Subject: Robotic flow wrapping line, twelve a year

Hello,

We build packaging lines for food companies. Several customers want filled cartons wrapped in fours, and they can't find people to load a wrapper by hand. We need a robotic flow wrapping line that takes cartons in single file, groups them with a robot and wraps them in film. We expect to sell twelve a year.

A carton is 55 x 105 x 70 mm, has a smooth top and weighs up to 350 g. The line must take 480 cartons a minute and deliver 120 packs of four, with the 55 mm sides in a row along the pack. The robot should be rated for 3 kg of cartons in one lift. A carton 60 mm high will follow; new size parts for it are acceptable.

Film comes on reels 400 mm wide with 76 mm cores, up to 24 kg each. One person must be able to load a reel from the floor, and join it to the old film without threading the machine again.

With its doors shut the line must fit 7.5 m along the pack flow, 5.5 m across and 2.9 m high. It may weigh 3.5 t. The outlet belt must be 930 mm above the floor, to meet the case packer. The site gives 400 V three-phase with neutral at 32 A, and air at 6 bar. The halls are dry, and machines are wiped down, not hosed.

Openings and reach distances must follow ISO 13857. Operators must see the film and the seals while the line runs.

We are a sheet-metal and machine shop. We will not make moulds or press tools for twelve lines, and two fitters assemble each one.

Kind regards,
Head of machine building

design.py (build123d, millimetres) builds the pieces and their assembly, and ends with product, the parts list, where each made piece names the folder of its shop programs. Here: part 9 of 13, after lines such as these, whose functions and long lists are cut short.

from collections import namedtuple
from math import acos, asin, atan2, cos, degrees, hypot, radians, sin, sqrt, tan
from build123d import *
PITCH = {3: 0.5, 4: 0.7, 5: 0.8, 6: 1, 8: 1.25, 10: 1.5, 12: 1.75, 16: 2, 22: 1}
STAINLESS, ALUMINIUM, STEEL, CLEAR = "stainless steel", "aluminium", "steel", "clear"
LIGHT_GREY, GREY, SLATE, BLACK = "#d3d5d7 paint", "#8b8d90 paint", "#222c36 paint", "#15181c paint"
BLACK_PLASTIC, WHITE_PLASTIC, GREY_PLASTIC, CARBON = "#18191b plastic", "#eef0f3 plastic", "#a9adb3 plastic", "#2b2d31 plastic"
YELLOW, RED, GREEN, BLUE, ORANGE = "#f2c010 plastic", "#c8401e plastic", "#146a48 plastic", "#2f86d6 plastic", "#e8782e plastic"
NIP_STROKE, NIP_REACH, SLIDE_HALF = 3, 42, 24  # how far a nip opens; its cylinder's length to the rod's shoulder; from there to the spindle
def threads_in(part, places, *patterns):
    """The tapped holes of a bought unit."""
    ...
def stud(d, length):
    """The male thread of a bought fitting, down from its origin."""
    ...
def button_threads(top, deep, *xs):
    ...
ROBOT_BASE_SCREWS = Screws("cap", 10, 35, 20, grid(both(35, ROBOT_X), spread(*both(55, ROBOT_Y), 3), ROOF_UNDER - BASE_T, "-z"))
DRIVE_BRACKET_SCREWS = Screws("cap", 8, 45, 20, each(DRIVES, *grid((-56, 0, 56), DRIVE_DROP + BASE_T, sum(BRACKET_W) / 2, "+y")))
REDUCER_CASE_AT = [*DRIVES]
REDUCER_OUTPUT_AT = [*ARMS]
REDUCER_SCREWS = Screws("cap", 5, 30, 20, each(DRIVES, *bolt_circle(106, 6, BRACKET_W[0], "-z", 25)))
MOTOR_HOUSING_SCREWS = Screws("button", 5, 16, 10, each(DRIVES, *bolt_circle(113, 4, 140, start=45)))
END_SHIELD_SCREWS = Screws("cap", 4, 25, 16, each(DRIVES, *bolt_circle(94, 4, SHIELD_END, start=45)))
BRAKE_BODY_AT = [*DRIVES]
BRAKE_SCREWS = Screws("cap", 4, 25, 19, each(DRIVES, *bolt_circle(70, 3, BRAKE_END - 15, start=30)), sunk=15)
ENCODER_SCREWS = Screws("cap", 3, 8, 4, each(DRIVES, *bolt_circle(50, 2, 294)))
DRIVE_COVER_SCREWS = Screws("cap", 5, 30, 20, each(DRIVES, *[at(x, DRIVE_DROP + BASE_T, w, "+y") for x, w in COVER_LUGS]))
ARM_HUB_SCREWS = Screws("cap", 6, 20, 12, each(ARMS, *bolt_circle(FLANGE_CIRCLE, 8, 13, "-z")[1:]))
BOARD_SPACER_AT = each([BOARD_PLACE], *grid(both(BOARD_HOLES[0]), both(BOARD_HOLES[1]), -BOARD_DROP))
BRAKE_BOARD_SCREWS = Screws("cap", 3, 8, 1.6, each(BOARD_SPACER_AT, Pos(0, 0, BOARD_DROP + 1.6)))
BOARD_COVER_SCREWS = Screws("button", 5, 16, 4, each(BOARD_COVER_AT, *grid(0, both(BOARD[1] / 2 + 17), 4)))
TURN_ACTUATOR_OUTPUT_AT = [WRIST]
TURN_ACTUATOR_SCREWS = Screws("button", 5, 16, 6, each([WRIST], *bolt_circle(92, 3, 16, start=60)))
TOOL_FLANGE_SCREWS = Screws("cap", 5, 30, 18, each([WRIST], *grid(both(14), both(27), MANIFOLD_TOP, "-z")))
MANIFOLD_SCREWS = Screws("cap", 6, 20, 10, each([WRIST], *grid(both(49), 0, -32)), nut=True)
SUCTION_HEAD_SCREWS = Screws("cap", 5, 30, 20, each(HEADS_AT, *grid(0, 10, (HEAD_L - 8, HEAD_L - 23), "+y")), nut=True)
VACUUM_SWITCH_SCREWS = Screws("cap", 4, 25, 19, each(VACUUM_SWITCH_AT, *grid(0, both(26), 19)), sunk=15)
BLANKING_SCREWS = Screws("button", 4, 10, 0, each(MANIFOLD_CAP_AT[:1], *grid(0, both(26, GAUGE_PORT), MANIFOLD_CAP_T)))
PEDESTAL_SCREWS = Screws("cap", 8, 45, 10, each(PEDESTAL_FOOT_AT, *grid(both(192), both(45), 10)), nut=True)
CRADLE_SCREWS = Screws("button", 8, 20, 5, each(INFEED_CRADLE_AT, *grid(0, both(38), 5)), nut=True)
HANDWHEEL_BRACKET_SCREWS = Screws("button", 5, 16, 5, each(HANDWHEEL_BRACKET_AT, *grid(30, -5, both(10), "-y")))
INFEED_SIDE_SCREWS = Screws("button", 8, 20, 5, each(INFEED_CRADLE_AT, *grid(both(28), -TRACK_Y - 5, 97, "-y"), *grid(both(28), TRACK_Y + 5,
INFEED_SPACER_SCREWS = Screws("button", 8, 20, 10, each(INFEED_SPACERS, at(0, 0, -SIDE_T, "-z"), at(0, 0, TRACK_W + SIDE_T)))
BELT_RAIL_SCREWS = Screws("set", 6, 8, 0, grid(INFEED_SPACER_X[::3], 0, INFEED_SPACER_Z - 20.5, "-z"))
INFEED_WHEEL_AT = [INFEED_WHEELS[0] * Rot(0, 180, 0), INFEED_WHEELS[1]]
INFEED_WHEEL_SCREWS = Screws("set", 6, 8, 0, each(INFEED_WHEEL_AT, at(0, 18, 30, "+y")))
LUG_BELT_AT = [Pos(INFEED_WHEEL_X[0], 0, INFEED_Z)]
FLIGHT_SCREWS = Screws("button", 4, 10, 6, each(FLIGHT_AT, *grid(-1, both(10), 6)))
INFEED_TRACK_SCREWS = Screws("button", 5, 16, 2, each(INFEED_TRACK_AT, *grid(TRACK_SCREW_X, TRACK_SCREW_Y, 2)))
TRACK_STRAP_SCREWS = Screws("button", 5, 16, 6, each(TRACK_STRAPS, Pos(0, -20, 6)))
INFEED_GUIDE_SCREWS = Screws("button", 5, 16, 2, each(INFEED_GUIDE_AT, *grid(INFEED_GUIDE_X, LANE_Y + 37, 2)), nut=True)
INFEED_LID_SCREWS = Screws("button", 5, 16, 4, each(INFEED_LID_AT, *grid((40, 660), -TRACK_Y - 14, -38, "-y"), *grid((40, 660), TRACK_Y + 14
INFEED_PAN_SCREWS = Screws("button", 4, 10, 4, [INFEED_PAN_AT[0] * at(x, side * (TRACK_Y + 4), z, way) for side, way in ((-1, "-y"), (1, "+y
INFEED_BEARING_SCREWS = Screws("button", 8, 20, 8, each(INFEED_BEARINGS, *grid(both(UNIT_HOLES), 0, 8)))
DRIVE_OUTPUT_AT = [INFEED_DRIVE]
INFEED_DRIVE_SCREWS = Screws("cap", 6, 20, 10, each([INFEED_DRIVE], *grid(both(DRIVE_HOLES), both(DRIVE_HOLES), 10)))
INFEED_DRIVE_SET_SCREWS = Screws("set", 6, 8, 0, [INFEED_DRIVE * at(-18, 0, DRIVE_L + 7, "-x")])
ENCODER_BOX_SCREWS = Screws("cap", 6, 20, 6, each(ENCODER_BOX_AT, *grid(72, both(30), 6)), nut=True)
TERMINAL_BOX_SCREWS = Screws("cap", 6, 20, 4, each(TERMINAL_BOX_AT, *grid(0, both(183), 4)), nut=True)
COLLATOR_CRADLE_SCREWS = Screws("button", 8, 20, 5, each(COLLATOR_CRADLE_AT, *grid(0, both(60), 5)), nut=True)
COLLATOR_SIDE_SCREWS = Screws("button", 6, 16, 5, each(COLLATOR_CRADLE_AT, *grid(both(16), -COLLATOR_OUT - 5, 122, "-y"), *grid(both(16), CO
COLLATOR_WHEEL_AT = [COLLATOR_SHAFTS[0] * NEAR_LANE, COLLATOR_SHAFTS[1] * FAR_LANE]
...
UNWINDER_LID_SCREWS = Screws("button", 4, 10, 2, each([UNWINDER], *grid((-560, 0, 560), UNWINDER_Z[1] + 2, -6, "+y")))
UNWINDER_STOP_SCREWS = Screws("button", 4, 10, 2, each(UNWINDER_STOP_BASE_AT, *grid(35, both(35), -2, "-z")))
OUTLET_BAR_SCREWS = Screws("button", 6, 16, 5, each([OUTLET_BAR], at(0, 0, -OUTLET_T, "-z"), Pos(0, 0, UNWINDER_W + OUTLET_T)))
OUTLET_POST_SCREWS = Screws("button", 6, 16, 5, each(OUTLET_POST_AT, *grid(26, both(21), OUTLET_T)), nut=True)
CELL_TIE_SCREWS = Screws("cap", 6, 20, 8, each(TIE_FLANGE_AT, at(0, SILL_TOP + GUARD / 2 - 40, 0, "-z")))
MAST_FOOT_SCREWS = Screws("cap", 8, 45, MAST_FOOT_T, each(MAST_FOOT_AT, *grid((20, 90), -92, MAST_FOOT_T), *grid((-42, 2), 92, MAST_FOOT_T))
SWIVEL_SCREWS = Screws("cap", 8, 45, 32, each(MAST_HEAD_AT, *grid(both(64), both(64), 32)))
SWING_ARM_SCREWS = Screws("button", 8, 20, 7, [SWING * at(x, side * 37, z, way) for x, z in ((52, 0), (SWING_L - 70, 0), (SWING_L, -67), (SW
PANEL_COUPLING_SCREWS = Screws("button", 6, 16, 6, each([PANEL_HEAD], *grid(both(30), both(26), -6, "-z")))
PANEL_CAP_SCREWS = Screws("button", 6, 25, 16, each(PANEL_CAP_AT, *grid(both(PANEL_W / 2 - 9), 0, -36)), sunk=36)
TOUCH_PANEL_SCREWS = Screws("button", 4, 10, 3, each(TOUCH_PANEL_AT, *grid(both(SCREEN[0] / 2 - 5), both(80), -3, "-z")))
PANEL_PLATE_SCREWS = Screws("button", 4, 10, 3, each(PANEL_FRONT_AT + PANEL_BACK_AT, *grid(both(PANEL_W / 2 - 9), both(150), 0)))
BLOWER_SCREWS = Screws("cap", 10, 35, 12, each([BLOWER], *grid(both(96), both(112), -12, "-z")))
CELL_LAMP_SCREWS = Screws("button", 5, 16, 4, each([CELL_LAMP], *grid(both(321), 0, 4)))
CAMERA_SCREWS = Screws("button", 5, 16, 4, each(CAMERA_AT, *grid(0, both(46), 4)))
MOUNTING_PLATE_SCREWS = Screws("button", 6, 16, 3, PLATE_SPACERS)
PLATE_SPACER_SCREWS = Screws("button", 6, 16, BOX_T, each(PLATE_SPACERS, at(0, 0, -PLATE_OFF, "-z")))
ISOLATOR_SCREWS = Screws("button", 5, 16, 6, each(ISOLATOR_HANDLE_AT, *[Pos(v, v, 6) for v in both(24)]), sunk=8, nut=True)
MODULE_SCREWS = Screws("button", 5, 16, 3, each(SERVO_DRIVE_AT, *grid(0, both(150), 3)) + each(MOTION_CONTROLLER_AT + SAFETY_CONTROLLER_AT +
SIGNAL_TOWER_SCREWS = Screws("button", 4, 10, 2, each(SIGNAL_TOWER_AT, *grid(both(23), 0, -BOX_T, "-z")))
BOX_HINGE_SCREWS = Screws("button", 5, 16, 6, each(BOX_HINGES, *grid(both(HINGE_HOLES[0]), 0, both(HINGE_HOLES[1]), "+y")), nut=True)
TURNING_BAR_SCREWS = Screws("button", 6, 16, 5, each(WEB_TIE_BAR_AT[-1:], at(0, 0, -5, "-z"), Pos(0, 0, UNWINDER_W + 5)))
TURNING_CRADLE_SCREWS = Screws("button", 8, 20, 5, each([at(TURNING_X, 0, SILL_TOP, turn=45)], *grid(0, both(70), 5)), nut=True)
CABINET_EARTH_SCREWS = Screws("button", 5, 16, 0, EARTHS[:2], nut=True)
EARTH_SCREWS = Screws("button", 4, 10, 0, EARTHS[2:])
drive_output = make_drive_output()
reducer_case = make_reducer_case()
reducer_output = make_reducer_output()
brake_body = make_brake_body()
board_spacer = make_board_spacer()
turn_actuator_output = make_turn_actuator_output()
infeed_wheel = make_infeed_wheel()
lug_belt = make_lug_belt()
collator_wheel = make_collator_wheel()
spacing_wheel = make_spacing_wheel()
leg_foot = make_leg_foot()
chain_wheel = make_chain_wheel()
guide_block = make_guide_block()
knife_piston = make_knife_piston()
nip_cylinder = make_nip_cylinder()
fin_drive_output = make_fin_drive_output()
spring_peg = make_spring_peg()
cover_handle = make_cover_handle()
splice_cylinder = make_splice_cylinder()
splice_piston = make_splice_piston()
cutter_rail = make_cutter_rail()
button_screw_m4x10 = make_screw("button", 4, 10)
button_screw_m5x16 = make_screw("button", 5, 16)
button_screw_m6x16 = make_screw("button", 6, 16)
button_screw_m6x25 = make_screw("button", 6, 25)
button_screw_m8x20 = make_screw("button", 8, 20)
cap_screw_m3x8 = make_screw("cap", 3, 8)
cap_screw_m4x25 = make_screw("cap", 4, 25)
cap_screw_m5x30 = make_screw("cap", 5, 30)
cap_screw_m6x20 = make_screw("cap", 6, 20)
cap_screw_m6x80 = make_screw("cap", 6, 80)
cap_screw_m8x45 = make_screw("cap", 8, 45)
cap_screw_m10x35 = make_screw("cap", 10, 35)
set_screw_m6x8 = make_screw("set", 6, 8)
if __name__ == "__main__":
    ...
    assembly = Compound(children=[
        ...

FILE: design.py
        *[place * button_screw_m4x10 for place in BLANKING_SCREWS.places + FLIGHT_SCREWS.places + SUPPLY_TUNNEL_SCREWS.places + DECK_DRIVE_COVER_SCREWS.places + DECK_SHEET_SCREWS.places + FIN_CYLINDER_SCREWS.places + HEAD_COVER_SCREWS.places + WINDOW_SCREWS.places + OUT_GUARD_SCREWS.places + PERFORATED_COVER_SCREWS.places + COVER_HANDLE_SCREWS.places + TUNNEL_SCREWS.places + NIP_SWITCH_SCREWS.places + DIAGRAM_CORNER_SCREWS.places + SPLICE_SWITCH_SCREWS.places + LEVER_VALVE_SCREWS.places + UNWINDER_COVER_SCREWS.places + UNWINDER_LID_SCREWS.places + UNWINDER_STOP_SCREWS.places + TOUCH_PANEL_SCREWS.places + PANEL_PLATE_SCREWS.places + SIGNAL_TOWER_SCREWS.places + EARTH_SCREWS.places + INFEED_PAN_SCREWS.places],  # Button screw M4x10
        *[place * button_screw_m5x16 for place in MOTOR_HOUSING_SCREWS.places + BOARD_COVER_SCREWS.places + TURN_ACTUATOR_SCREWS.places + HANDWHEEL_BRACKET_SCREWS.places + INFEED_TRACK_SCREWS.places + TRACK_STRAP_SCREWS.places + INFEED_GUIDE_SCREWS.places + INFEED_LID_SCREWS.places + SLIDE_RAIL_SCREWS.places + LANE_GUIDE_SCREWS.places + SPACING_MOTOR_SCREWS.places + CELL_HINGE_SCREWS.places + JAW_SHROUD_SCREWS.places + CABINET_LEAF_SCREWS.places + CABINET_FLAP_SCREWS.places + DECK_DRUM_FLANGE_SCREWS.places + SIDE_GUIDE_SCREWS.places + FIN_DRIVE_SCREWS.places + GAP_INDICATOR_SCREWS.places + HEAD_LEVER_SCREWS.places + HEATER_BOX_SCREWS.places + FORMING_BOX_SCREWS.places + FORMER_CHEEK_SCREWS.places + HOOD_PANE_SCREWS.places + HOOD_LAMP_SCREWS.places + HOOD_HINGE_SCREWS.places + OUT_DRUM_FLANGE_SCREWS.places + TUNNEL_STRAP_SCREWS.places + FILM_LID_SCREWS.places + CELL_LAMP_SCREWS.places + CAMERA_SCREWS.places + ISOLATOR_SCREWS.places + MODULE_SCREWS.places + BOX_HINGE_SCREWS.places + CABINET_EARTH_SCREWS.places],  # Button screw M5x16
        *[place * button_screw_m6x16 for place in COLLATOR_SIDE_SCREWS.places + SPACING_BRIDGE_SCREWS.places + LEG_FOOT_SCREWS.places + LEG_PLATE_SCREWS.places + RETURN_GUIDE_SCREWS.places + SUPPLY_GUIDE_SCREWS.places + INNER_LEG_SCREWS.places + PLINTH_COVER_SCREWS.places + ROOF_SHEET_SCREWS.places + REAR_PANEL_SCREWS.places + JAW_TABLE_SCREWS.places + CABINET_FRONT_SCREWS.places + CABINET_REAR_SCREWS.places + CABINET_BAND_SCREWS.places + DECK_ROLLER_SCREWS.places + SPRING_BRACKET_SCREWS.places + HOOD_FILLER_SCREWS.places + OUT_ROLLER_SCREWS.places + FILM_GUARD_SCREWS.places + DANCER_ROLLER_SCREWS.places + TAPE_ROD_SCREWS.places + OUTLET_BAR_SCREWS.places + OUTLET_POST_SCREWS.places + PANEL_COUPLING_SCREWS.places + MOUNTING_PLATE_SCREWS.places + PLATE_SPACER_SCREWS.places + TURNING_BAR_SCREWS.places + SPACING_SLIDE_SCREWS.places],  # Button screw M6x16
        *[place * button_screw_m6x25 for place in CHEEK_SCREWS.places + LEG_HEAD_SCREWS.places + DECK_BED_SCREWS.places + FORMER_SCREWS.places + HINGE_LEDGE_SCREWS.places + OUT_BED_SCREWS.places + STRUT_LUG_SCREWS.places + FILM_UNIT_SCREWS.places + NIP_AXLE_SCREWS.places + NIP_BAR_SCREWS.places + BEARING_CAP_SCREWS.places + WEB_FRONT_SCREWS.places + WEB_REAR_SCREWS.places + DIAGRAM_PLATE_SCREWS.places + PANEL_CAP_SCREWS.places + JACK_SCREWS.places + EXIT_REAR_SCREWS.places + EXIT_FRONT_SCREWS.places],  # Button screw M6x25
        *[place * button_screw_m8x20 for place in CRADLE_SCREWS.places + INFEED_SIDE_SCREWS.places + INFEED_SPACER_SCREWS.places + INFEED_BEARING_SCREWS.places + COLLATOR_CRADLE_SCREWS.places + COLLATOR_BEARING_SCREWS.places + SUPPLY_BEARING_SCREWS.places + SKIN_SCREWS.places + DECK_SIDE_SCREWS.places + PEG_SCREWS.places + OUT_SIDE_SCREWS.places + OUT_SPACER_SCREWS.places + STRUT_SCREWS.places + REEL_HOUSING_SCREWS.places + DANCER_BEARING_SCREWS.places + TAPE_FRONT_SCREWS.places + TAPE_REAR_SCREWS.places + SWING_ARM_SCREWS.places + TURNING_CRADLE_SCREWS.places + LOW_SPACER_SCREWS.places],  # Button screw M8x20
        *[place * cap_screw_m3x8 for place in ENCODER_SCREWS.places + BRAKE_BOARD_SCREWS.places],  # Cap screw M3x8
        *[place * cap_screw_m4x25 for place in END_SHIELD_SCREWS.places + BRAKE_SCREWS.places + VACUUM_SWITCH_SCREWS.places + BUTTON_BOX_SCREWS.places + PULL_CYLINDER_SCREWS.places + FILM_SENSOR_SCREWS.places + CUTTER_SCREWS.places + DANCER_SENSOR_SCREWS.places],  # Cap screw M4x25
        *[place * cap_screw_m5x30 for place in REDUCER_SCREWS.places + DRIVE_COVER_SCREWS.places + TOOL_FLANGE_SCREWS.places + SUCTION_HEAD_SCREWS.places + COLLATOR_BED_SCREWS.places + STOP_RAIL_SCREWS.places + DEAD_PLATE_SCREWS.places + ROD_HOLDER_SCREWS.places + CELL_SWITCH_SCREWS.places + DOOR_SWITCH_SCREWS.places + FIN_HEATER_SCREWS.places + JAW_HOOD_SWITCH_SCREWS.places + FIN_HOOD_SWITCH_SCREWS.places + NOZZLE_RAIL_SCREWS.places + FILM_SWITCH_SCREWS.places],  # Cap screw M5x30

        *[place * cap_screw_m6x20 for place in ARM_HUB_SCREWS.places + MANIFOLD_SCREWS.places + INFEED_DRIVE_SCREWS.places + ENCODER_BOX_SCREWS.places + TERMINAL_BOX_SCREWS.places + LANTERN_SCREWS.places + COLLATOR_DRIVE_SCREWS.places + TAIL_DRIVE_SCREWS.places + SUPPLY_DRIVE_SCREWS.places + GUIDE_RAIL_SCREWS.places + GUIDE_BLOCK_SCREWS.places + DECK_DRUM_DRIVE_SCREWS.places + GEAR_BRIDGE_SCREWS.places + OUT_DRIVE_SCREWS.places + PULL_DRIVE_SCREWS.places + NEAR_REEL_DRIVE_SCREWS.places + FAR_REEL_DRIVE_SCREWS.places + PRESS_BAR_SCREWS.places + CELL_TIE_SCREWS.places + JACK_BLOCK_SCREWS.places + HEIGHT_JACK_SCREWS.places],  # Cap screw M6x20
        *[place * cap_screw_m6x80 for place in KNIFE_CYLINDER_SCREWS.places + JAW_SCREWS.places],  # Cap screw M6x80
        *[place * cap_screw_m8x45 for place in DRIVE_BRACKET_SCREWS.places + PEDESTAL_SCREWS.places + MULLION_SCREWS.places + GUARD_CORNER_SCREWS.places + SIDE_GUARD_SCREWS.places + GUARD_HEAD_SCREWS.places + DOOR_SCREWS.places + CARRIAGE_SCREWS.places + BUSH_BLOCK_SCREWS.places + FILM_UNIT_FLOOR_SCREWS.places + SPLICE_CYLINDER_SCREWS.places + MAST_FOOT_SCREWS.places + SWIVEL_SCREWS.places],  # Cap screw M8x45
        *[place * cap_screw_m10x35 for place in ROBOT_BASE_SCREWS.places + WALL_BAR_SCREWS.places + SEALER_FRAME_SCREWS.places + SEALER_BED_SCREWS.places + SEALER_DRIVE_SCREWS.places + YOKE_SCREWS.places + DECK_WALL_SCREWS.places + HEAD_CARRIER_SCREWS.places + HEAD_PLATE_SCREWS.places + OUT_WALL_SCREWS.places + BLOWER_SCREWS.places],  # Cap screw M10x35
        *[place * set_screw_m6x8 for place in BELT_RAIL_SCREWS.places + INFEED_WHEEL_SCREWS.places + INFEED_DRIVE_SET_SCREWS.places + COLLATOR_WHEEL_SCREWS.places + COLLATOR_DRIVE_SET_SCREWS.places + TAIL_DRIVE_SET_SCREWS.places + SPACING_WHEEL_SCREWS.places + CHAIN_WHEEL_SCREWS.places + SUPPLY_DRIVE_SET_SCREWS.places + SENSOR_BRIDGE_SCREWS.places + KNIFE_SCREWS.places + HEATER_SET_SCREWS.places + DECK_DRUM_DRIVE_SET_SCREWS.places + FIN_GEAR_SCREWS.places + FIN_DRIVE_SET_SCREWS.places + PULL_DRIVE_SET_SCREWS.places + NEAR_REEL_DRIVE_SET_SCREWS.places + FAR_REEL_DRIVE_SET_SCREWS.places + SET_COLLAR_SCREWS.places],  # Set screw M6x8
    ])

    product = {
        "name": "Robotic flow wrapping line",
        "yearly": 12,
        "pieces": {
            "Levelling foot": {"bought": "levelling foot M16 x 30 with locking patch, hexagon 24, pad 60", "material": "stainless steel 304", "grams": 150, "finish": STAINLESS, "threads": stud(16, 30)},
            "Hinge leaf": {"bought": "butt hinge 60 x 54", "material": "zinc", "grams": 45, "finish": BLACK},
            "Hinge flap": {"bought": "butt hinge 60 x 54", "material": "zinc", "grams": 40, "finish": BLACK},
            "Bearing 6001 outer": {"bought": "BEARING 6001", "finish": STEEL},
            "Bearing 6001 inner": {"bought": "BEARING 6001", "finish": STEEL},
            "Bearing 6002 outer": {"bought": "BEARING 6002", "finish": STEEL},
            "Bearing 6002 inner": {"bought": "BEARING 6002", "finish": STEEL},
            "Bearing 6004 outer": {"bought": "BEARING 6004", "finish": STEEL},
            "Bearing 6004 inner": {"bought": "BEARING 6004", "finish": STEEL},
            "Bearing 6207 outer": {"bought": "sealed ball bearing 6207, 35 x 72 x 17", "material": "steel", "grams": 190, "finish": STEEL},
            "Bearing 6207 inner": {"bought": "sealed ball bearing 6207, 35 x 72 x 17", "material": "steel", "grams": 100, "finish": STEEL},
            "Drive case": {"bought": "geared servo motor 400 V 750 W with encoder, right-angle gearbox 10:1, keyed hollow shaft 20", "material": "aluminium", "grams": 5200, "finish": "#2c2f35 paint"},
            "Drive output": {"bought": "geared servo motor 400 V 750 W with encoder, right-angle gearbox 10:1, keyed hollow shaft 20", "material": "steel", "grams": 400, "finish": STEEL, "threads": threads_in(drive_output, DRIVE_OUTPUT_AT, INFEED_DRIVE_SET_SCREWS, COLLATOR_DRIVE_SET_SCREWS, SUPPLY_DRIVE_SET_SCREWS, DECK_DRUM_DRIVE_SET_SCREWS, PULL_DRIVE_SET_SCREWS, NEAR_REEL_DRIVE_SET_SCREWS, FAR_REEL_DRIVE_SET_SCREWS)},
            "Flange bearing housing": {"bought": "two-bolt flanged ball bearing unit 20, slots 71 apart, stainless insert with locking collar", "material": "PBT-GF30", "grams": 70, "finish": "#17453c plastic"},
            "Flange bearing insert": {"bought": "two-bolt flanged ball bearing unit 20, slots 71 apart, stainless insert with locking collar", "material": "stainless steel 304", "grams": 110, "finish": STAINLESS},
            "Bearing flange": {"folder": "bearing_flange", "material": "aluminium 6061-T6", "finish": ALUMINIUM},
            "Drum shell": {"folder": "drum_shell", "material": "aluminium 6061-T6", "finish": ALUMINIUM},
            "Drum hub": {"folder": "drum_hub", "material": "aluminium 6061-T6", "finish": ALUMINIUM},
            "Drive shaft": {"folder": "drive_shaft", "material": "stainless steel 303", "finish": STAINLESS},
            "Shaft key": {"bought": "parallel key DIN 6885 A 6 x 6 x 28", "material": "stainless steel 304", "grams": 8, "finish": STAINLESS},
            "Track spacer": {"folder": "track_spacer", "material": "aluminium 6061-T6", "finish": ALUMINIUM},
            "Stand-off": {"folder": "stand_off", "material": "stainless steel 303", "finish": STAINLESS},
            "Handwheel": {"bought": "solid handwheel 84 with steel stud M6 x 25", "material": "PA6", "grams": 130, "finish": "#1c2026 plastic", "threads": stud(6, 25)},
            "Stop button": {"bought": "emergency stop button 22.5, two opening contacts, 24 V", "material": "PC", "grams": 60, "finish": RED, "threads": stud(22, 16)},
            "Stop collar": {"bought": "yellow collar 60 for a stop button", "material": "PC", "grams": 8, "finish": YELLOW},
            "Amber button": {"bought": "lit push button 22.5, orange, 24 V", "material": "PC", "grams": 25, "finish": "#f0a878 plastic", "threads": stud(22, 16)},
            "Button nut": {"bought": "lock nut M22 x 1 for push buttons and locks", "material": "PA6", "grams": 2, "finish": BLACK_PLASTIC, "threads": button_threads(0, 6, 0)},
            "Cam lock": {"bought": "quarter-turn lock 28, M22", "material": "stainless steel 304", "grams": 50, "finish": "chrome", "threads": stud(22, 16)},
            "Guard switch": {"bought": "coded magnetic guard switch 24 V, two channels, holding 60 N", "material": "PBT-GF30", "grams": 45, "finish": ORANGE},
            "Guard magnet": {"bought": "coded holding magnet 60 x 40 for a guard", "material": "PBT-GF30", "grams": 60, "finish": GREY_PLASTIC},
            "Photocell": {"bought": "photoelectric sensor 24 V, M8 plug", "material": "ABS", "grams": 30, "finish": BLUE},
            "Belt roller axle": {"folder": "belt_roller_axle", "material": "stainless steel 303", "finish": STAINLESS},
            "Belt roller": {"folder": "belt_roller", "material": "aluminium 6061-T6", "finish": STAINLESS},
            "Film roller axle": {"folder": "film_roller_axle", "material": "stainless steel 303", "finish": STAINLESS},
            "Film roller": {"folder": "film_roller", "material": "aluminium 6061-T6", "finish": STAINLESS},
            "Web roller axle": {"folder": "web_roller_axle", "material": "stainless steel 303", "finish": STAINLESS},
            "Web roller": {"folder": "web_roller", "material": "aluminium 6061-T6", "finish": STAINLESS},
            "Side sill": {"folder": "side_sill", "material": "mild steel S235", "finish": LIGHT_GREY},
            "Sill boss": {"folder": "sill_boss", "material": "mild steel S235", "finish": LIGHT_GREY},
            "Rear sill": {"folder": "rear_sill", "material": "mild steel S235", "finish": LIGHT_GREY},
            "Short front sill": {"folder": "short_front_sill", "material": "mild steel S235", "finish": LIGHT_GREY},
            "Long front sill": {"folder": "long_front_sill", "material": "mild steel S235", "finish": LIGHT_GREY},
            "Sleeper": {"folder": "sleeper", "material": "mild steel S235", "finish": LIGHT_GREY},
            "Cell post": {"folder": "cell_post", "material": "mild steel S235", "finish": LIGHT_GREY},
            "Long roof rail": {"folder": "long_roof_rail", "material": "mild steel S235", "finish": LIGHT_GREY},
            "Side roof rail": {"folder": "side_roof_rail", "material": "mild steel S235", "finish": LIGHT_GREY},
            "Long knee brace": {"folder": "long_knee_brace", "material": "mild steel S235", "finish": LIGHT_GREY},
            "Side knee brace": {"folder": "side_knee_brace", "material": "mild steel S235", "finish": LIGHT_GREY},
            "Post gusset": {"folder": "post_gusset", "material": "mild steel S235", "finish": LIGHT_GREY},
            "Roof beam": {"folder": "roof_beam", "material": "mild steel S235", "finish": LIGHT_GREY},
            "Robot pad": {"folder": "robot_pad", "material": "mild steel S235", "finish": LIGHT_GREY},
            "Blower pad": {"folder": "blower_pad", "material": "mild steel S235", "finish": LIGHT_GREY},
            "Robot base": {"folder": "robot_base", "material": "aluminium 6061-T6", "finish": "#3a3a3d paint"},
            "Drive bracket": {"folder": "drive_bracket", "material": "aluminium 6061-T6", "finish": "#3a3a3d paint"},
            "Reducer case": {"bought": "flanged planetary reducer with lip seal, size 90, 32:1, 130 N m, 300 N m peak, under 3 arcmin", "material": "steel", "grams": 2500, "finish": "blackened steel", "threads": threads_in(reducer_case, REDUCER_CASE_AT, REDUCER_SCREWS, MOTOR_HOUSING_SCREWS)},
            "Reducer output": {"bought": "flanged planetary reducer with lip seal, size 90, 32:1, 130 N m, 300 N m peak, under 3 arcmin", "material": "steel", "grams": 1450, "finish": STEEL, "threads": threads_in(reducer_output, REDUCER_OUTPUT_AT, ARM_HUB_SCREWS)},
            "Reducer input": {"bought": "flanged planetary reducer with lip seal, size 90, 32:1, 130 N m, 300 N m peak, under 3 arcmin", "material": "steel", "grams": 150, "finish": STEEL},
            "Arm buffer": {"bought": "hardened stop bolt 18 x 29, M10, with a bonded polyurethane sleeve 22", "material": "steel", "grams": 68, "finish": "blackened steel", "threads": stud(10, 18)},
            "Motor housing": {"folder": "motor_housing", "material": "aluminium 6061-T6", "finish": ALUMINIUM},
            "Shoulder stator": {"bought": "frameless servo motor 86 x 66, 400 V, 1.3 kW, 4 N m, 10 N m peak", "material": "steel", "grams": 1750, "finish": "copper"},
            "Rotor shaft": {"folder": "rotor_shaft", "material": "steel C45", "finish": STEEL},
            "Shoulder rotor": {"bought": "frameless servo motor 86 x 66, 400 V, 1.3 kW, 4 N m, 10 N m peak", "material": "steel", "grams": 620, "finish": "blackened steel"},
            "End shield": {"folder": "end_shield", "material": "aluminium 6061-T6", "finish": ALUMINIUM},
            "Wave spring": {"bought": "bearing preload wave spring for a 32 bore, free height 4, 90 N at 2.5", "material": "spring steel", "grams": 1, "finish": "blackened steel"},
            "Brake body": {"bought": "spring-applied brake 24 V 11 W, 5 N m", "material": "steel", "grams": 720, "finish": "blackened steel", "threads": threads_in(brake_body, BRAKE_BODY_AT, ENCODER_SCREWS)},
            "Brake disc": {"bought": "spring-applied brake 24 V 11 W, 5 N m", "material": "steel", "grams": 80, "finish": STEEL},
            "Encoder body": {"bought": "multiturn absolute encoder, 23 bit, hollow shaft 10", "material": "aluminium", "grams": 70, "finish": BLACK_PLASTIC},
            "Encoder disc": {"bought": "multiturn absolute encoder, 23 bit, hollow shaft 10", "material": "steel", "grams": 15, "finish": STEEL},
            "Drive cover": {"folder": "drive_cover", "material": "PA12", "finish": WHITE_PLASTIC},
            "Cover insert": {"bought": "INSERT M5x8", "finish": "brass"},
            "Arm hub": {"folder": "arm_hub", "material": "aluminium 6061-T6", "finish": "#2b2d31 paint"},
            "Flange dowel": {"bought": "ISO2338 6x16", "finish": STEEL},
            "Arm tube": {"bought": "carbon tube 40 x 34, 255 long", "material": "carbon fibre", "grams": 140, "finish": CARBON},
            "Elbow plug": {"folder": "elbow_plug", "material": "aluminium 6061-T6", "finish": "#2b2d31 paint"},
            "Elbow bar": {"folder": "elbow_bar", "material": "aluminium 6061-T6", "finish": "#2b2d31 paint"},
            "Ball stud": {"bought": "ball joint 16: hardened stainless stud M10 with snap-on polymer liner", "material": "stainless steel 420", "grams": 32, "finish": STAINLESS, "threads": stud(10, 14)},
            "Board spacer": {"bought": "hexagon spacer M3 x 12, male and female", "material": "brass", "grams": 2, "finish": "brass", "threads": stud(3, 6) + threads_in(board_spacer, BOARD_SPACER_AT, BRAKE_BOARD_SCREWS)},
            "Brake board": {"folder": "brake_board", "material": "FR4", "finish": "#1d6b3a plastic"},
            "Board cover": {"folder": "board_cover", "material": "PA12", "finish": "#3a3a3d plastic"},
            "Platform": {"folder": "platform", "material": "aluminium 6061-T6", "finish": "#2b2d31 paint"},
            "Turn actuator case": {"bought": "flat servo actuator 75, strain wave 50:1, 48 V, 5 N m, 18 N m peak, with encoder", "material": "aluminium", "grams": 850, "finish": ALUMINIUM},
            "Turn actuator output": {"bought": "flat servo actuator 75, strain wave 50:1, 48 V, 5 N m, 18 N m peak, with encoder", "material": "steel", "grams": 350, "finish": STEEL, "threads": threads_in(turn_actuator_output, TURN_ACTUATOR_OUTPUT_AT, TOOL_FLANGE_SCREWS)},
            "Rod socket": {"folder": "rod_socket", "material": "aluminium 6061-T6", "finish": "#2b2d31 paint"},
            "Forearm rod": {"bought": "carbon tube 16 x 13, 766 long, cross-drilled", "material": "carbon fibre", "grams": 85, "finish": CARBON},
            "Ball cup": {"bought": "ball joint 16: hardened stainless stud M10 with snap-on polymer liner", "material": "acetal (POM)", "grams": 2, "finish": WHITE_PLASTIC},
            "Spring pin": {"bought": "spring anchor pin 4 x 32, grooved at both ends", "material": "stainless steel 420", "grams": 3, "finish": STAINLESS},
            "Rod spring": {"bought": "extension spring 14 x 1.8 with eyes, free length 135, 30 N fitted", "material": "stainless steel 304", "grams": 45, "finish": STAINLESS},
            "Tool flange": {"folder": "tool_flange", "material": "aluminium 6061-T6", "finish": ALUMINIUM},
            "Manifold": {"folder": "manifold", "material": "aluminium 6063-T6", "finish": ALUMINIUM},
            "Manifold cap": {"folder": "manifold_cap", "material": "aluminium 6061-T6", "finish": ALUMINIUM},
            "Hose spigot": {"folder": "hose_spigot", "material": "aluminium 6061-T6", "finish": ALUMINIUM},
            "Suction head": {"folder": "suction_head", "material": "acetal (POM)", "finish": BLACK_PLASTIC},
            "Suction cup": {"bought": "bellows suction cup 22, M6", "material": "silicone", "grams": 5, "finish": GREEN, "threads": stud(6, 5)},
            "Bore plug": {"bought": "blanking plug M6", "material": "brass", "grams": 3, "finish": YELLOW, "threads": stud(6, 5)},
            "Hose nipple": {"bought": "hose nipple M10 for 13 mm hose", "material": "aluminium", "grams": 7, "finish": ALUMINIUM, "threads": stud(10, 7)},
            "Vacuum switch": {"bought": "flange-mounted vacuum switch with seal, 24 V", "material": "aluminium", "grams": 140, "finish": WHITE_PLASTIC},
            "Pedestal foot": {"folder": "pedestal_foot", "material": "mild steel S235", "finish": LIGHT_GREY},
            "Pedestal post": {"folder": "pedestal_post", "material": "mild steel S235", "finish": LIGHT_GREY},
            "Infeed beam": {"folder": "infeed_beam", "material": "mild steel S235", "finish": LIGHT_GREY},
            "Collator outrigger": {"folder": "collator_outrigger", "material": "mild steel S235", "finish": LIGHT_GREY},
            "Infeed cradle": {"folder": "infeed_cradle", "material": "stainless steel 304", "finish": STAINLESS},
            "Infeed side": {"folder": "infeed_side", "material": "aluminium 6061-T6", "finish": "#c9ced6 paint"},
            "Infeed wheel": {"bought": "toothed pulley AT10, 45 teeth, one flange, for a 40 belt, bore 20 with keyway", "material": "aluminium", "grams": 1800, "finish": ALUMINIUM, "threads": threads_in(infeed_wheel, INFEED_WHEEL_AT, INFEED_WHEEL_SCREWS)},
            "Lug belt": {"bought": "toothed belt 40 AT10, 5600 long, with 16 stainless false teeth, two M4 inserts each", "material": "TPU", "grams": 1400, "finish": WHITE_PLASTIC, "threads": threads_in(lug_belt, LUG_BELT_AT, FLIGHT_SCREWS)},
            "Flight": {"folder": "flight", "material": "acetal (POM)", "finish": GREY_PLASTIC},
            "Infeed track": {"folder": "infeed_track", "material": "stainless steel 304", "finish": STAINLESS},
            "Infeed guide": {"folder": "infeed_guide", "material": "stainless steel 304", "finish": STAINLESS},
            "Infeed lid": {"folder": "infeed_lid", "material": "acrylic", "finish": CLEAR},
            "Infeed pan": {"folder": "infeed_pan", "material": "acrylic", "finish": CLEAR},
            "Belt rail": {"folder": "belt_rail", "material": "aluminium 6061-T6", "finish": ALUMINIUM},
            "Handwheel bracket": {"folder": "handwheel_bracket", "material": "stainless steel 304", "finish": STAINLESS},
            "Encoder box": {"bought": "sensor junction box 115 x 115, 24 V", "material": "aluminium", "grams": 700, "finish": GREY_PLASTIC},
            "Terminal box": {"bought": "terminal box 130 x 340 x 90 with flanges", "material": "steel", "grams": 2400, "finish": "#9aa1a8 paint"},
            "Collator cradle": {"folder": "collator_cradle", "material": "mild steel S235", "finish": SLATE},
            "Collator side": {"folder": "collator_side", "material": "aluminium 6061-T6", "finish": ALUMINIUM},
            "Collator wheel": {"bought": "toothed pulley AT10, 57 teeth, two flanges, for a 32 belt, bore 20 with keyway", "material": "aluminium", "grams": 2400, "finish": ALUMINIUM, "threads": threads_in(collator_wheel, COLLATOR_WHEEL_AT, COLLATOR_WHEEL_SCREWS)},
            "Collator idler": {"bought": "toothed idler pulley AT10, 57 teeth, two flanges, bored for two bearings 6004", "material": "aluminium", "grams": 2400, "finish": ALUMINIUM},
            "Set collar": {"bought": "set collar 20 x 32 x 14 with faces of 26 for a bearing's inner ring", "material": "stainless steel 304", "grams": 53, "finish": STAINLESS, "threads": [{"male": False, "d": 6, "pitch": 1, "from": [0, 16, 0], "to": [0, 9, 0]}]},
            "Collator tail shaft": {"folder": "collator_tail_shaft", "material": "stainless steel 303", "finish": STAINLESS},
            "Collator belt": {"bought": "toothed pocket belt 32 AT10, 4710 long, one of a matched pair, with 30 welded-on glass-filled fingers", "material": "TPU", "grams": 1300, "finish": WHITE_PLASTIC},
            "Collator bed": {"folder": "collator_bed", "material": "aluminium 6061-T6", "finish": ALUMINIUM},
            "Slide rail": {"folder": "slide_rail", "material": "stainless steel 304", "finish": STAINLESS},
            "Stop rail": {"folder": "stop_rail", "material": "stainless steel 304", "finish": STAINLESS},
            "Lantern pillar": {"folder": "lantern_pillar", "material": "stainless steel 303", "finish": STAINLESS},
            "Lantern plate": {"folder": "lantern_plate", "material": "aluminium 6061-T6", "finish": STAINLESS},
            "Jack block": {"folder": "jack_block", "material": "stainless steel 303", "finish": STAINLESS},
            "Spacing bridge": {"folder": "spacing_bridge", "material": "aluminium 5052-H32", "finish": ALUMINIUM},
            "Spacing slide": {"folder": "spacing_slide", "material": "aluminium 5052-H32", "finish": ALUMINIUM},
            "Spacing motor": {"bought": "servo motor 400 V 200 W with encoder and planetary gearbox 5:1", "material": "aluminium", "grams": 1900, "finish": "#2c2f35 paint"},
            "Spacing motor shaft": {"bought": "servo motor 400 V 200 W with encoder and planetary gearbox 5:1", "material": "steel", "grams": 120, "finish": STEEL},
            "Spacing wheel": {"bought": "feed wheel 150 x 30 with a 6 mm silicone sponge tyre, bore 14", "material": "aluminium", "grams": 900, "finish": "black rubber", "threads": threads_in(spacing_wheel, SPACING_WHEEL_AT, SPACING_WHEEL_SCREWS)},
            "Dead plate": {"folder": "dead_plate", "material": "stainless steel 304", "finish": STAINLESS},
            "Lane guide": {"folder": "lane_guide", "material": "stainless steel 304", "finish": STAINLESS},
            "Leg foot": {"bought": "ribbed die-cast foot for a 66 profile", "material": "aluminium", "grams": 1100, "finish": "#b4b7bd paint", "threads": threads_in(leg_foot, LEG_FOOT_AT, EARTH_SCREWS)},
            "Supply leg": {"folder": "supply_leg", "material": "aluminium 6063-T6", "finish": ALUMINIUM},
            "Leg plate": {"folder": "leg_plate", "material": "aluminium 6061-T6", "finish": ALUMINIUM},
            "Supply beam": {"folder": "supply_beam", "material": "aluminium 6063-T6", "finish": ALUMINIUM},
            "Idler cheek": {"folder": "idler_cheek", "material": "aluminium 6061-T6", "finish": "#b4b7bd paint"},
            "Drive cheek": {"folder": "drive_cheek", "material": "aluminium 6061-T6", "finish": "#b4b7bd paint"},
            "Return guide": {"folder": "return_guide", "material": "acetal (POM)", "finish": WHITE_PLASTIC},
            "Chain idler axle": {"folder": "chain_idler_axle", "material": "stainless steel 303", "finish": STAINLESS},
            "Chain idler": {"folder": "chain_idler", "material": "acetal (POM)", "finish": WHITE_PLASTIC},
            "Chain wheel": {"bought": "drive sprocket for the slat chain, 18 teeth, bore 20 with keyway", "material": "aluminium", "grams": 1200, "finish": ALUMINIUM, "threads": threads_in(chain_wheel, CHAIN_WHEEL_AT, CHAIN_WHEEL_SCREWS)},
            "Chain wheel shaft": {"folder": "chain_wheel_shaft", "material": "stainless steel 303", "finish": STAINLESS},
            "Slat chain": {"bought": "acetal slat chain 63, 6.1 m", "material": "acetal (POM)", "grams": 4300, "finish": WHITE_PLASTIC},
            "Supply guide": {"folder": "supply_guide", "material": "aluminium 6061-T6", "finish": ALUMINIUM},
            "Supply tunnel": {"folder": "supply_tunnel", "material": "acrylic", "finish": CLEAR},
            "Rod holder": {"folder": "rod_holder", "material": "acetal (POM)", "finish": BLACK_PLASTIC},
            "Sensor bridge": {"folder": "sensor_bridge", "material": "stainless steel 304", "finish": STAINLESS},
            "Product sensor": {"bought": "photoelectric sensor 24 V on a clip for 12 mm rod", "material": "ABS", "grams": 60, "finish": GREY_PLASTIC},
            "Side guard rail": {"folder": "side_guard_rail", "material": "aluminium 6063-T6", "finish": ALUMINIUM},
            "Mullion": {"folder": "mullion", "material": "aluminium 6063-T6", "finish": ALUMINIUM},
            "Side pane": {"folder": "side_pane", "material": "PC", "finish": CLEAR},
            "Infeed pane": {"folder": "infeed_pane", "material": "PC", "finish": CLEAR},
            "End pane": {"folder": "end_pane", "material": "PC", "finish": CLEAR},
            "Long guard rail": {"folder": "long_guard_rail", "material": "aluminium 6063-T6", "finish": ALUMINIUM},
            "Left front pane": {"folder": "left_front_pane", "material": "PC", "finish": CLEAR},
            "Right front pane": {"folder": "right_front_pane", "material": "PC", "finish": CLEAR},
            "Supply pane": {"folder": "supply_pane", "material": "PC", "finish": CLEAR},
            "Low front pane": {"folder": "low_front_pane", "material": "PC", "finish": CLEAR},
            "Left rear panel": {"folder": "left_rear_panel", "material": "PC", "finish": "#dde2ec plastic"},
            "Right rear panel": {"folder": "right_rear_panel", "material": "PC", "finish": "#dde2ec plastic"},
            "Guard corner": {"folder": "guard_corner", "material": "aluminium 6063-T6", "finish": ALUMINIUM},
            "Long gasket": {"bought": "EPDM glazing strip 12 x 10, 3.05 m", "material": "rubber EPDM", "finish": "black rubber"},
            "Short gasket": {"bought": "EPDM glazing strip 12 x 10, 2.9 m", "material": "rubber EPDM", "finish": "black rubber"},
            "Door hinge stile": {"folder": "door_hinge_stile", "material": "aluminium 6063-T6", "finish": ALUMINIUM},
            "Door head": {"folder": "door_head", "material": "aluminium 6063-T6", "finish": ALUMINIUM},
            "Door pane": {"folder": "door_pane", "material": "PC", "finish": CLEAR},
            "Door lock stile": {"folder": "door_lock_stile", "material": "aluminium 6063-T6", "finish": ALUMINIUM},
            "Base rail": {"folder": "base_rail", "material": "mild steel S235", "finish": GREY},
            "Base end": {"folder": "base_end", "material": "mild steel S235", "finish": GREY},
            "Film unit foot": {"folder": "film_unit_foot", "material": "mild steel S235", "finish": SLATE},
            "Foot cap": {"folder": "foot_cap", "material": "mild steel S235", "finish": SLATE},
            "Front post": {"folder": "front_post", "material": "mild steel S235", "finish": BLACK},
            "Rear post": {"folder": "rear_post", "material": "mild steel S235", "finish": "#aeb0b2 paint"},
            "Left main plate": {"folder": "left_main_plate", "material": "mild steel S235", "finish": GREY},
            "Right main plate": {"folder": "right_main_plate", "material": "mild steel S235", "finish": GREY},
            "Body rail": {"folder": "body_rail", "material": "mild steel S235", "finish": BLACK},
            "Front top rail": {"folder": "front_top_rail", "material": "mild steel S235", "finish": BLACK},
            "End rail": {"folder": "end_rail", "material": "mild steel S235", "finish": "#aeb0b2 paint"},
            "End panel": {"folder": "end_panel", "material": "mild steel S235", "finish": "#aeb0b2 paint"},
            "Left skin": {"folder": "left_skin", "material": "stainless steel 304", "finish": STAINLESS},
            "Right skin": {"folder": "right_skin", "material": "stainless steel 304", "finish": STAINLESS},
            "Grommet": {"bought": "push-in cable sleeve for a 50 hole", "material": "rubber EPDM", "grams": 12, "finish": "black rubber"},
            "Plinth cover": {"folder": "plinth_cover", "material": "stainless steel 304", "finish": STAINLESS},
            "Light strip": {"bought": "LED light bar 24 V 40 W, opal cover, 3050 x 50", "material": "PC", "grams": 2600, "finish": "#14f09a plastic"},
            "Roof sheet": {"folder": "roof_sheet", "material": "stainless steel 304", "finish": STAINLESS},
            "Rear panel": {"folder": "rear_panel", "material": "stainless steel 304", "finish": STAINLESS},
            "Wall bar": {"folder": "wall_bar", "material": "aluminium 6061-T6", "finish": BLACK},
            "Cabinet front post": {"folder": "cabinet_front_post", "material": "stainless steel 304", "finish": STAINLESS},
            "Cabinet side rail": {"folder": "cabinet_side_rail", "material": "stainless steel 304", "finish": STAINLESS},
            "Cabinet front rail": {"folder": "cabinet_front_rail", "material": "stainless steel 304", "finish": STAINLESS},
            "Strut sill": {"folder": "strut_sill", "material": "stainless steel 304", "finish": STAINLESS},
            "Sealer bed": {"folder": "sealer_bed", "material": "mild steel S235", "finish": GREY},
            "Guide rail": {"bought": "profile rail guide, size 25: rail 560 long", "material": "steel", "grams": 1800, "finish": STEEL},
            "Guide block": {"bought": "profile rail guide, size 25: interchangeable wiped ball block", "material": "steel", "grams": 510, "finish": STEEL, "threads": threads_in(guide_block, GUIDE_BLOCK_AT, GUIDE_BLOCK_SCREWS)},
            "Sealer drive case": {"bought": "geared servo motor 400 V 2 kW with brake and absolute encoder, right-angle gearbox 10:1", "material": "steel", "grams": 16000, "finish": "#2c2f35 paint"},
            "Sealer drive shaft": {"bought": "geared servo motor 400 V 2 kW with brake and absolute encoder, right-angle gearbox 10:1", "material": "steel", "grams": 1200, "finish": STEEL},
            "Travel crank": {"folder": "travel_crank", "material": "steel C45", "finish": STEEL},
            "Rocker": {"folder": "rocker", "material": "steel C45", "finish": STEEL},
            "Carriage base": {"folder": "carriage_base", "material": "aluminium 6061-T6", "finish": ALUMINIUM},
            "Carriage upright": {"folder": "carriage_upright", "material": "aluminium 6061-T6", "finish": ALUMINIUM},
            "Carriage gusset": {"folder": "carriage_gusset", "material": "aluminium 6061-T6", "finish": ALUMINIUM},
            "Bush block": {"folder": "bush_block", "material": "aluminium 6061-T6", "finish": ALUMINIUM},
            "Ball bush": {"bought": "linear ball bush LM25L, 25 x 40 x 112", "material": "steel", "grams": 420, "finish": STEEL},
            "Yoke": {"folder": "yoke", "material": "aluminium 6061-T6", "finish": ALUMINIUM},
            "Jaw column": {"folder": "jaw_column", "material": "hardened shaft steel", "finish": "chrome"},

            "Lower beam": {"folder": "lower_beam", "material": "aluminium 6061-T6", "finish": ALUMINIUM},
            "Jaw table": {"folder": "jaw_table", "material": "stainless steel 304", "finish": STAINLESS},
            "Upper beam": {"folder": "upper_beam", "material": "aluminium 6061-T6", "finish": ALUMINIUM},
            "Jaw spring": {"bought": "pack of 11 disc springs DIN 2093 A 25, free length 22.5", "material": "spring steel", "grams": 48, "finish": "blackened steel"},
            "Spring bolt": {"bought": "shoulder screw ISO 7379 12 x 80, M10", "material": "steel", "grams": 95, "finish": "blackened steel", "threads": stud(10, 16)},
            "Insulating pad": {"folder": "insulating_pad", "material": "phenolic laminate", "finish": "#7a5a38 plastic"},
            "Knife cylinder": {"bought": "compact air cylinder 40 x 15 stroke, spring return, non-rotating rod, 6 bar", "material": "aluminium", "grams": 330, "finish": ALUMINIUM},
            "Knife piston": {"bought": "compact air cylinder 40 x 15 stroke, spring return, non-rotating rod, 6 bar", "material": "steel", "grams": 220, "finish": STEEL, "threads": threads_in(knife_piston, KNIFE_PISTON_AT, KNIFE_SCREWS)},
            "Knife": {"folder": "knife", "material": "tool steel O1", "finish": STEEL},
            "Jaw half": {"folder": "jaw_half", "material": "steel C45", "finish": "blackened steel"},
            "Cartridge heater": {"bought": "cartridge heater 10 x 140, 230 V 300 W, with thermocouple at the tip and thermal fuse", "material": "stainless steel 304", "grams": 65, "finish": STAINLESS},
            "Link": {"folder": "link", "material": "aluminium 6061-T6", "finish": ALUMINIUM},
            "Link bush": {"bought": "sintered bronze bush 12 x 16 x 15.8", "material": "bronze", "grams": 11, "finish": "bronze"},
            "Link pin": {"bought": "low-head shoulder screw 12 x 16, M10", "material": "steel", "grams": 30, "finish": "blackened steel", "threads": stud(10, 13)},
            "Jaw pin": {"bought": "hardened dowel pin ISO 8734 12 m6 x 50", "material": "steel", "grams": 44, "finish": STEEL},
            "Cabinet side": {"folder": "cabinet_side", "material": "stainless steel 304", "finish": STAINLESS},
            "Cabinet band": {"folder": "cabinet_band", "material": "stainless steel 304", "finish": STAINLESS},
            "Jaw shroud": {"folder": "jaw_shroud", "material": "stainless steel 304", "finish": STAINLESS},
            "Cabinet door": {"folder": "cabinet_door", "material": "stainless steel 304", "finish": STAINLESS},
            "Door latch": {"bought": "quarter-turn key latch 36 x 62 with detents", "material": "PA6", "grams": 45, "finish": BLACK_PLASTIC},
            "Latch barrel": {"bought": "quarter-turn key latch 36 x 62 with detents", "material": "zinc", "grams": 90, "finish": "chrome"},
            "Latch keeper": {"folder": "latch_keeper", "material": "stainless steel 304", "finish": STAINLESS},
            "Deck side": {"folder": "deck_side", "material": "aluminium 6061-T6", "finish": STAINLESS},
            "Belt bed": {"folder": "belt_bed", "material": "stainless steel 304", "finish": STAINLESS},
            "Deck belt": {"bought": "endless food belt 250 x 2, 3.6 m", "material": "TPU", "grams": 2100, "finish": WHITE_PLASTIC},
            "Deck drive cover": {"folder": "deck_drive_cover", "material": "stainless steel 304", "finish": STAINLESS},
            "Deck fascia": {"folder": "deck_fascia", "material": "stainless steel 304", "finish": STAINLESS},
            "Rear deck sheet": {"folder": "rear_deck_sheet", "material": "stainless steel 304", "finish": STAINLESS},
            "Side guide": {"folder": "side_guide", "material": "stainless steel 304", "finish": STAINLESS},
            "Head carrier": {"folder": "head_carrier", "material": "aluminium 6061-T6", "finish": "#2c2f35 paint"},
            "Head plate": {"folder": "head_plate", "material": "aluminium 6061-T6", "finish": ALUMINIUM},
            "Spindle slide": {"folder": "spindle_slide", "material": "aluminium 6061-T6", "finish": ALUMINIUM},
            "Nip cylinder": {"bought": "short-stroke air cylinder 25 x 4 stroke, double acting, 6 bar", "material": "aluminium", "grams": 90, "finish": ALUMINIUM, "threads": threads_in(nip_cylinder, NIP_CYLINDER_AT, FIN_CYLINDER_SCREWS, PULL_CYLINDER_SCREWS)},
            "Nip piston": {"bought": "short-stroke air cylinder 25 x 4 stroke, double acting, 6 bar", "material": "steel", "grams": 40, "finish": STEEL, "threads": [{"male": True, "d": 6, "pitch": PITCH[6], "from": [0, 0, NIP_REACH], "to": [0, 0, NIP_REACH + 8]}]},
            "Fin spindle": {"folder": "fin_spindle", "material": "stainless steel 303", "finish": STAINLESS},
            "Fin drive spindle": {"folder": "fin_drive_spindle", "material": "stainless steel 303", "finish": STAINLESS},
            "Fin heater": {"bought": "induction heating head 230 V 500 W with preheating shoe, driver, infrared sensor and thermal fuse", "material": "steel", "grams": 2800, "finish": "blackened steel"},
            "Fin wheel": {"folder": "fin_wheel", "material": "steel C45", "finish": "blackened steel"},
            "Fin gear": {"folder": "fin_gear", "material": "steel C45", "finish": STEEL},
            "Gear bridge": {"folder": "gear_bridge", "material": "stainless steel 304", "finish": STAINLESS},
            "Fin drive case": {"bought": "geared servo motor 400 V 400 W with encoder, right-angle gearbox 5:1, hollow shaft 15", "material": "aluminium", "grams": 2700, "finish": "#2c2f35 paint"},
            "Fin drive output": {"bought": "geared servo motor 400 V 400 W with encoder, right-angle gearbox 5:1, hollow shaft 15", "material": "steel", "grams": 200, "finish": STEEL, "threads": threads_in(fin_drive_output, FIN_DRIVE_OUTPUT_AT, FIN_DRIVE_SET_SCREWS)},
            "Head cover": {"folder": "head_cover", "material": "stainless steel 304", "finish": STAINLESS},
            "Head cheek": {"folder": "head_cheek", "material": "stainless steel 304", "finish": STAINLESS},
            "Gap indicator": {"bought": "digital position indicator 48 x 66", "material": "PA6", "grams": 110, "finish": "#30353c plastic"},
            "Head lever": {"bought": "lever switch with setting knob on a plate, 24 V", "material": "stainless steel 304", "grams": 160, "finish": "chrome"},
            "Heater box": {"bought": "heater terminal box 120 x 70 with flanges", "material": "aluminium", "grams": 450, "finish": "#30353c paint"},
            "Regulator knob": {"bought": "miniature air regulator with gauge 44, M8 stud", "material": "PA6", "grams": 90, "finish": BLUE, "threads": stud(8, 10)},
            "Height dial": {"bought": "self-locking worm screw jack 2.5 kN, 8:1, Tr14 x 4, stroke 30, with dial handwheel 76 on a spindle in a support tube", "material": "stainless steel 304", "grams": 690, "finish": ALUMINIUM},
            "Height jack": {"bought": "self-locking worm screw jack 2.5 kN, 8:1, Tr14 x 4, stroke 30, with dial handwheel 76 on a spindle in a support tube", "material": "aluminium", "grams": 950, "finish": ALUMINIUM},
            "Former rear cheek": {"folder": "former_rear_cheek", "material": "stainless steel 304", "finish": STAINLESS},
            "Former front cheek": {"folder": "former_front_cheek", "material": "stainless steel 304", "finish": STAINLESS},
            "Former belly": {"folder": "former_belly", "material": "stainless steel 304", "finish": STAINLESS},
            "Former table": {"folder": "former_table", "material": "stainless steel 304", "finish": STAINLESS},
            "Forming box": {"folder": "forming_box", "material": "stainless steel 304", "finish": STAINLESS},
            "Former cheek": {"folder": "former_cheek", "material": "stainless steel 304", "finish": STAINLESS},
            "Folding plate": {"folder": "folding_plate", "material": "stainless steel 304", "finish": STAINLESS},
            "Front folding plate": {"folder": "front_folding_plate", "material": "stainless steel 304", "finish": STAINLESS},
            "Hinge ledge": {"folder": "hinge_ledge", "material": "stainless steel 304", "finish": STAINLESS},
            "Jaw hood hoop": {"folder": "jaw_hood_hoop", "material": "stainless steel 304", "finish": STAINLESS},
            "Fin hood hoop": {"folder": "fin_hood_hoop", "material": "stainless steel 304", "finish": STAINLESS},
            "Jaw hood rail": {"folder": "jaw_hood_rail", "material": "stainless steel 304", "finish": STAINLESS},
            "Fin hood rail": {"folder": "fin_hood_rail", "material": "stainless steel 304", "finish": STAINLESS},
            "Jaw hood frame": {"folder": "jaw_hood_frame", "material": "stainless steel 304", "finish": STAINLESS},
            "Fin hood frame": {"folder": "fin_hood_frame", "material": "stainless steel 304", "finish": STAINLESS},
            "Hood handle": {"folder": "hood_handle", "material": "stainless steel 304", "finish": STAINLESS},
            "Jaw hood pane": {"folder": "jaw_hood_pane", "material": "acrylic", "finish": CLEAR},
            "Fin hood pane": {"folder": "fin_hood_pane", "material": "acrylic", "finish": CLEAR},
            "Jaw hood window": {"folder": "jaw_hood_window", "material": "PC", "finish": CLEAR},
            "Fin hood window": {"folder": "fin_hood_window", "material": "PC", "finish": CLEAR},
            "Spring peg": {"bought": "weld-in threaded bush 12 x 29.5, M8", "material": "stainless steel 304", "grams": 18, "finish": STAINLESS, "threads": threads_in(spring_peg, SPRING_PEG_AT, PEG_SCREWS)},
            "Spring bracket": {"folder": "spring_bracket", "material": "stainless steel 304", "finish": STAINLESS},
            "Gas spring": {"bought": "gas spring 18/8, free length 525, stroke 200, 500 N, with eyes", "material": "stainless steel 304", "grams": 260, "finish": "#55585c paint"},
            "Hood filler": {"folder": "hood_filler", "material": "acrylic", "finish": CLEAR},
            "Machine lamp": {"bought": "LED machine lamp 24 V 12 W, 620 long", "material": "PC", "grams": 350, "finish": "#ffffff plastic"},
            "Discharge side": {"folder": "discharge_side", "material": "aluminium 6061-T6", "finish": SLATE},
            "Worm motor case": {"bought": "worm gear motor 400 V 250 W, 5:1, hollow shaft 20", "material": "aluminium", "grams": 6500, "finish": "#5c5f63 paint"},
            "Worm motor output": {"bought": "worm gear motor 400 V 250 W, 5:1, hollow shaft 20", "material": "steel", "grams": 240, "finish": STEEL},
            "Discharge belt": {"bought": "endless food belt 250 x 2, 3.2 m", "material": "TPU", "grams": 1900, "finish": WHITE_PLASTIC},
            "Drum guard": {"folder": "drum_guard", "material": "stainless steel 304", "finish": STAINLESS},
            "Strut lug": {"folder": "strut_lug", "material": "aluminium 6061-T6", "finish": SLATE},
            "Strut": {"folder": "strut", "material": "stainless steel 303", "finish": STAINLESS},
            "Strut fork": {"bought": "fork end M12 for a 10 mm lug", "material": "steel", "grams": 110, "finish": "zinc steel", "threads": stud(12, 18)},
            "Perforated cover": {"folder": "perforated_cover", "material": "stainless steel 304", "finish": STAINLESS},
            "Cover handle": {"bought": "bow handle 100", "material": "PA6", "grams": 35, "finish": BLACK_PLASTIC, "threads": threads_in(cover_handle, COVER_HANDLE_AT, COVER_HANDLE_SCREWS)},
            "Tunnel": {"folder": "tunnel", "material": "acrylic", "finish": CLEAR},
            "Tunnel strap": {"folder": "tunnel_strap", "material": "stainless steel 304", "finish": STAINLESS},
            "Nozzle rail": {"bought": "flat air nozzle, clamped on a rod 12 x 240 with two feet", "material": "stainless steel 304", "grams": 360, "finish": STAINLESS},
            "Button box": {"bought": "control station 140 x 84, two holes", "material": "PC", "grams": 210, "finish": YELLOW, "threads": button_threads(56, 20, -18, 36)},
            "Film unit floor": {"folder": "film_unit_floor", "material": "aluminium 6061-T6", "finish": ALUMINIUM},
            "Film unit side": {"folder": "film_unit_side", "material": "aluminium 6061-T6", "finish": "#c3c5c8 paint"},
            "Pull shaft": {"folder": "pull_shaft", "material": "stainless steel 303", "finish": STAINLESS},
            "Pull roller": {"bought": "rubber-covered roller 100 x 500, bore 20", "material": "rubber NBR", "grams": 5200, "finish": "#6d655e rubber"},
            "Nip block": {"folder": "nip_block", "material": "aluminium 6061-T6", "finish": ALUMINIUM},
            "Nip axle": {"folder": "nip_axle", "material": "stainless steel 303", "finish": STAINLESS},
            "Bearing cap": {"folder": "bearing_cap", "material": "aluminium 6061-T6", "finish": ALUMINIUM},
            "Nip switch": {"bought": "toggle switch on a plate 96 x 52, 24 V", "material": "PA6", "grams": 70, "finish": BLACK_PLASTIC},
            "Film guard": {"folder": "film_guard", "material": "acrylic", "finish": CLEAR},
            "Film lid": {"folder": "film_lid", "material": "acrylic", "finish": CLEAR},
            "Near runner": {"folder": "near_runner", "material": "mild steel S235", "finish": BLACK},
            "Far runner": {"folder": "far_runner", "material": "mild steel S235", "finish": BLACK},
            "Runner cap": {"folder": "runner_cap", "material": "mild steel S235", "finish": BLACK},
            "Runner tie": {"folder": "runner_tie", "material": "mild steel S235", "finish": BLACK},
            "Cell tie": {"folder": "cell_tie", "material": "mild steel S235", "finish": BLACK},
            "Tie flange": {"folder": "tie_flange", "material": "mild steel S235", "finish": BLACK},
            "Unwinder post": {"folder": "unwinder_post", "material": "mild steel S235", "finish": BLACK},
            "Unwinder gusset": {"folder": "unwinder_gusset", "material": "mild steel S235", "finish": BLACK},
            "Unwinder plate": {"folder": "unwinder_plate", "material": "mild steel S235", "finish": SLATE},
            "Reel housing": {"folder": "reel_housing", "material": "aluminium 6061-T6", "finish": SLATE},
            "Reel spindle": {"folder": "reel_spindle", "material": "steel C45", "finish": STEEL},
            "Reel mandrel": {"bought": "pneumatic expanding shaft 75 x 660 for 3 inch cores, three ledges to 79", "material": "aluminium", "grams": 5400, "finish": STAINLESS},
            "Mandrel ledge": {"bought": "pneumatic expanding shaft 75 x 660 for 3 inch cores, three ledges to 79", "material": "rubber NBR", "grams": 75, "finish": "#55585c rubber"},
            "White reel": {"bought": "reel of white wrapping film, 290 wide, 76 core", "material": "PP", "grams": 6500, "finish": "#f0efee plastic", "prop": True},
            "Clear reel": {"bought": "reel of clear wrapping film, 400 wide, 76 core", "material": "PP", "grams": 24000, "finish": "#d5d4da plastic", "prop": True},
            "Web tie bar": {"folder": "web_tie_bar", "material": "stainless steel 303", "finish": STAINLESS},
            "Splice bar": {"folder": "splice_bar", "material": "aluminium 6061-T6", "finish": ALUMINIUM},
            "Splice cylinder": {"bought": "guided air cylinder 25 x 20 stroke, 6 bar", "material": "aluminium", "grams": 420, "finish": ALUMINIUM, "threads": threads_in(splice_cylinder, SPLICE_CYLINDER_AT, SPLICE_CYLINDER_SCREWS)},
            "Splice piston": {"bought": "guided air cylinder 25 x 20 stroke, 6 bar", "material": "steel", "grams": 260, "finish": STEEL, "threads": threads_in(splice_piston, SPLICE_PISTON_AT, PRESS_BAR_SCREWS)},
            "Press bar": {"folder": "press_bar", "material": "aluminium 6061-T6", "finish": ALUMINIUM},
            "Press pad": {"bought": "silicone sponge strip 20 x 20 x 500, self-adhesive", "material": "silicone", "grams": 90, "finish": RED},
            "Cutter rail": {"bought": "film cross cutter: rodless air cylinder 16 x 500 stroke with shrouded blade, 6 bar", "material": "aluminium", "grams": 800, "finish": ALUMINIUM, "threads": threads_in(cutter_rail, CUTTER_RAIL_AT, CUTTER_SCREWS)},
            "Cutter slide": {"bought": "film cross cutter: rodless air cylinder 16 x 500 stroke with shrouded blade, 6 bar", "material": "stainless steel 420", "grams": 90, "finish": STEEL},
            "Dancer shaft": {"folder": "dancer_shaft", "material": "stainless steel 303", "finish": STAINLESS},
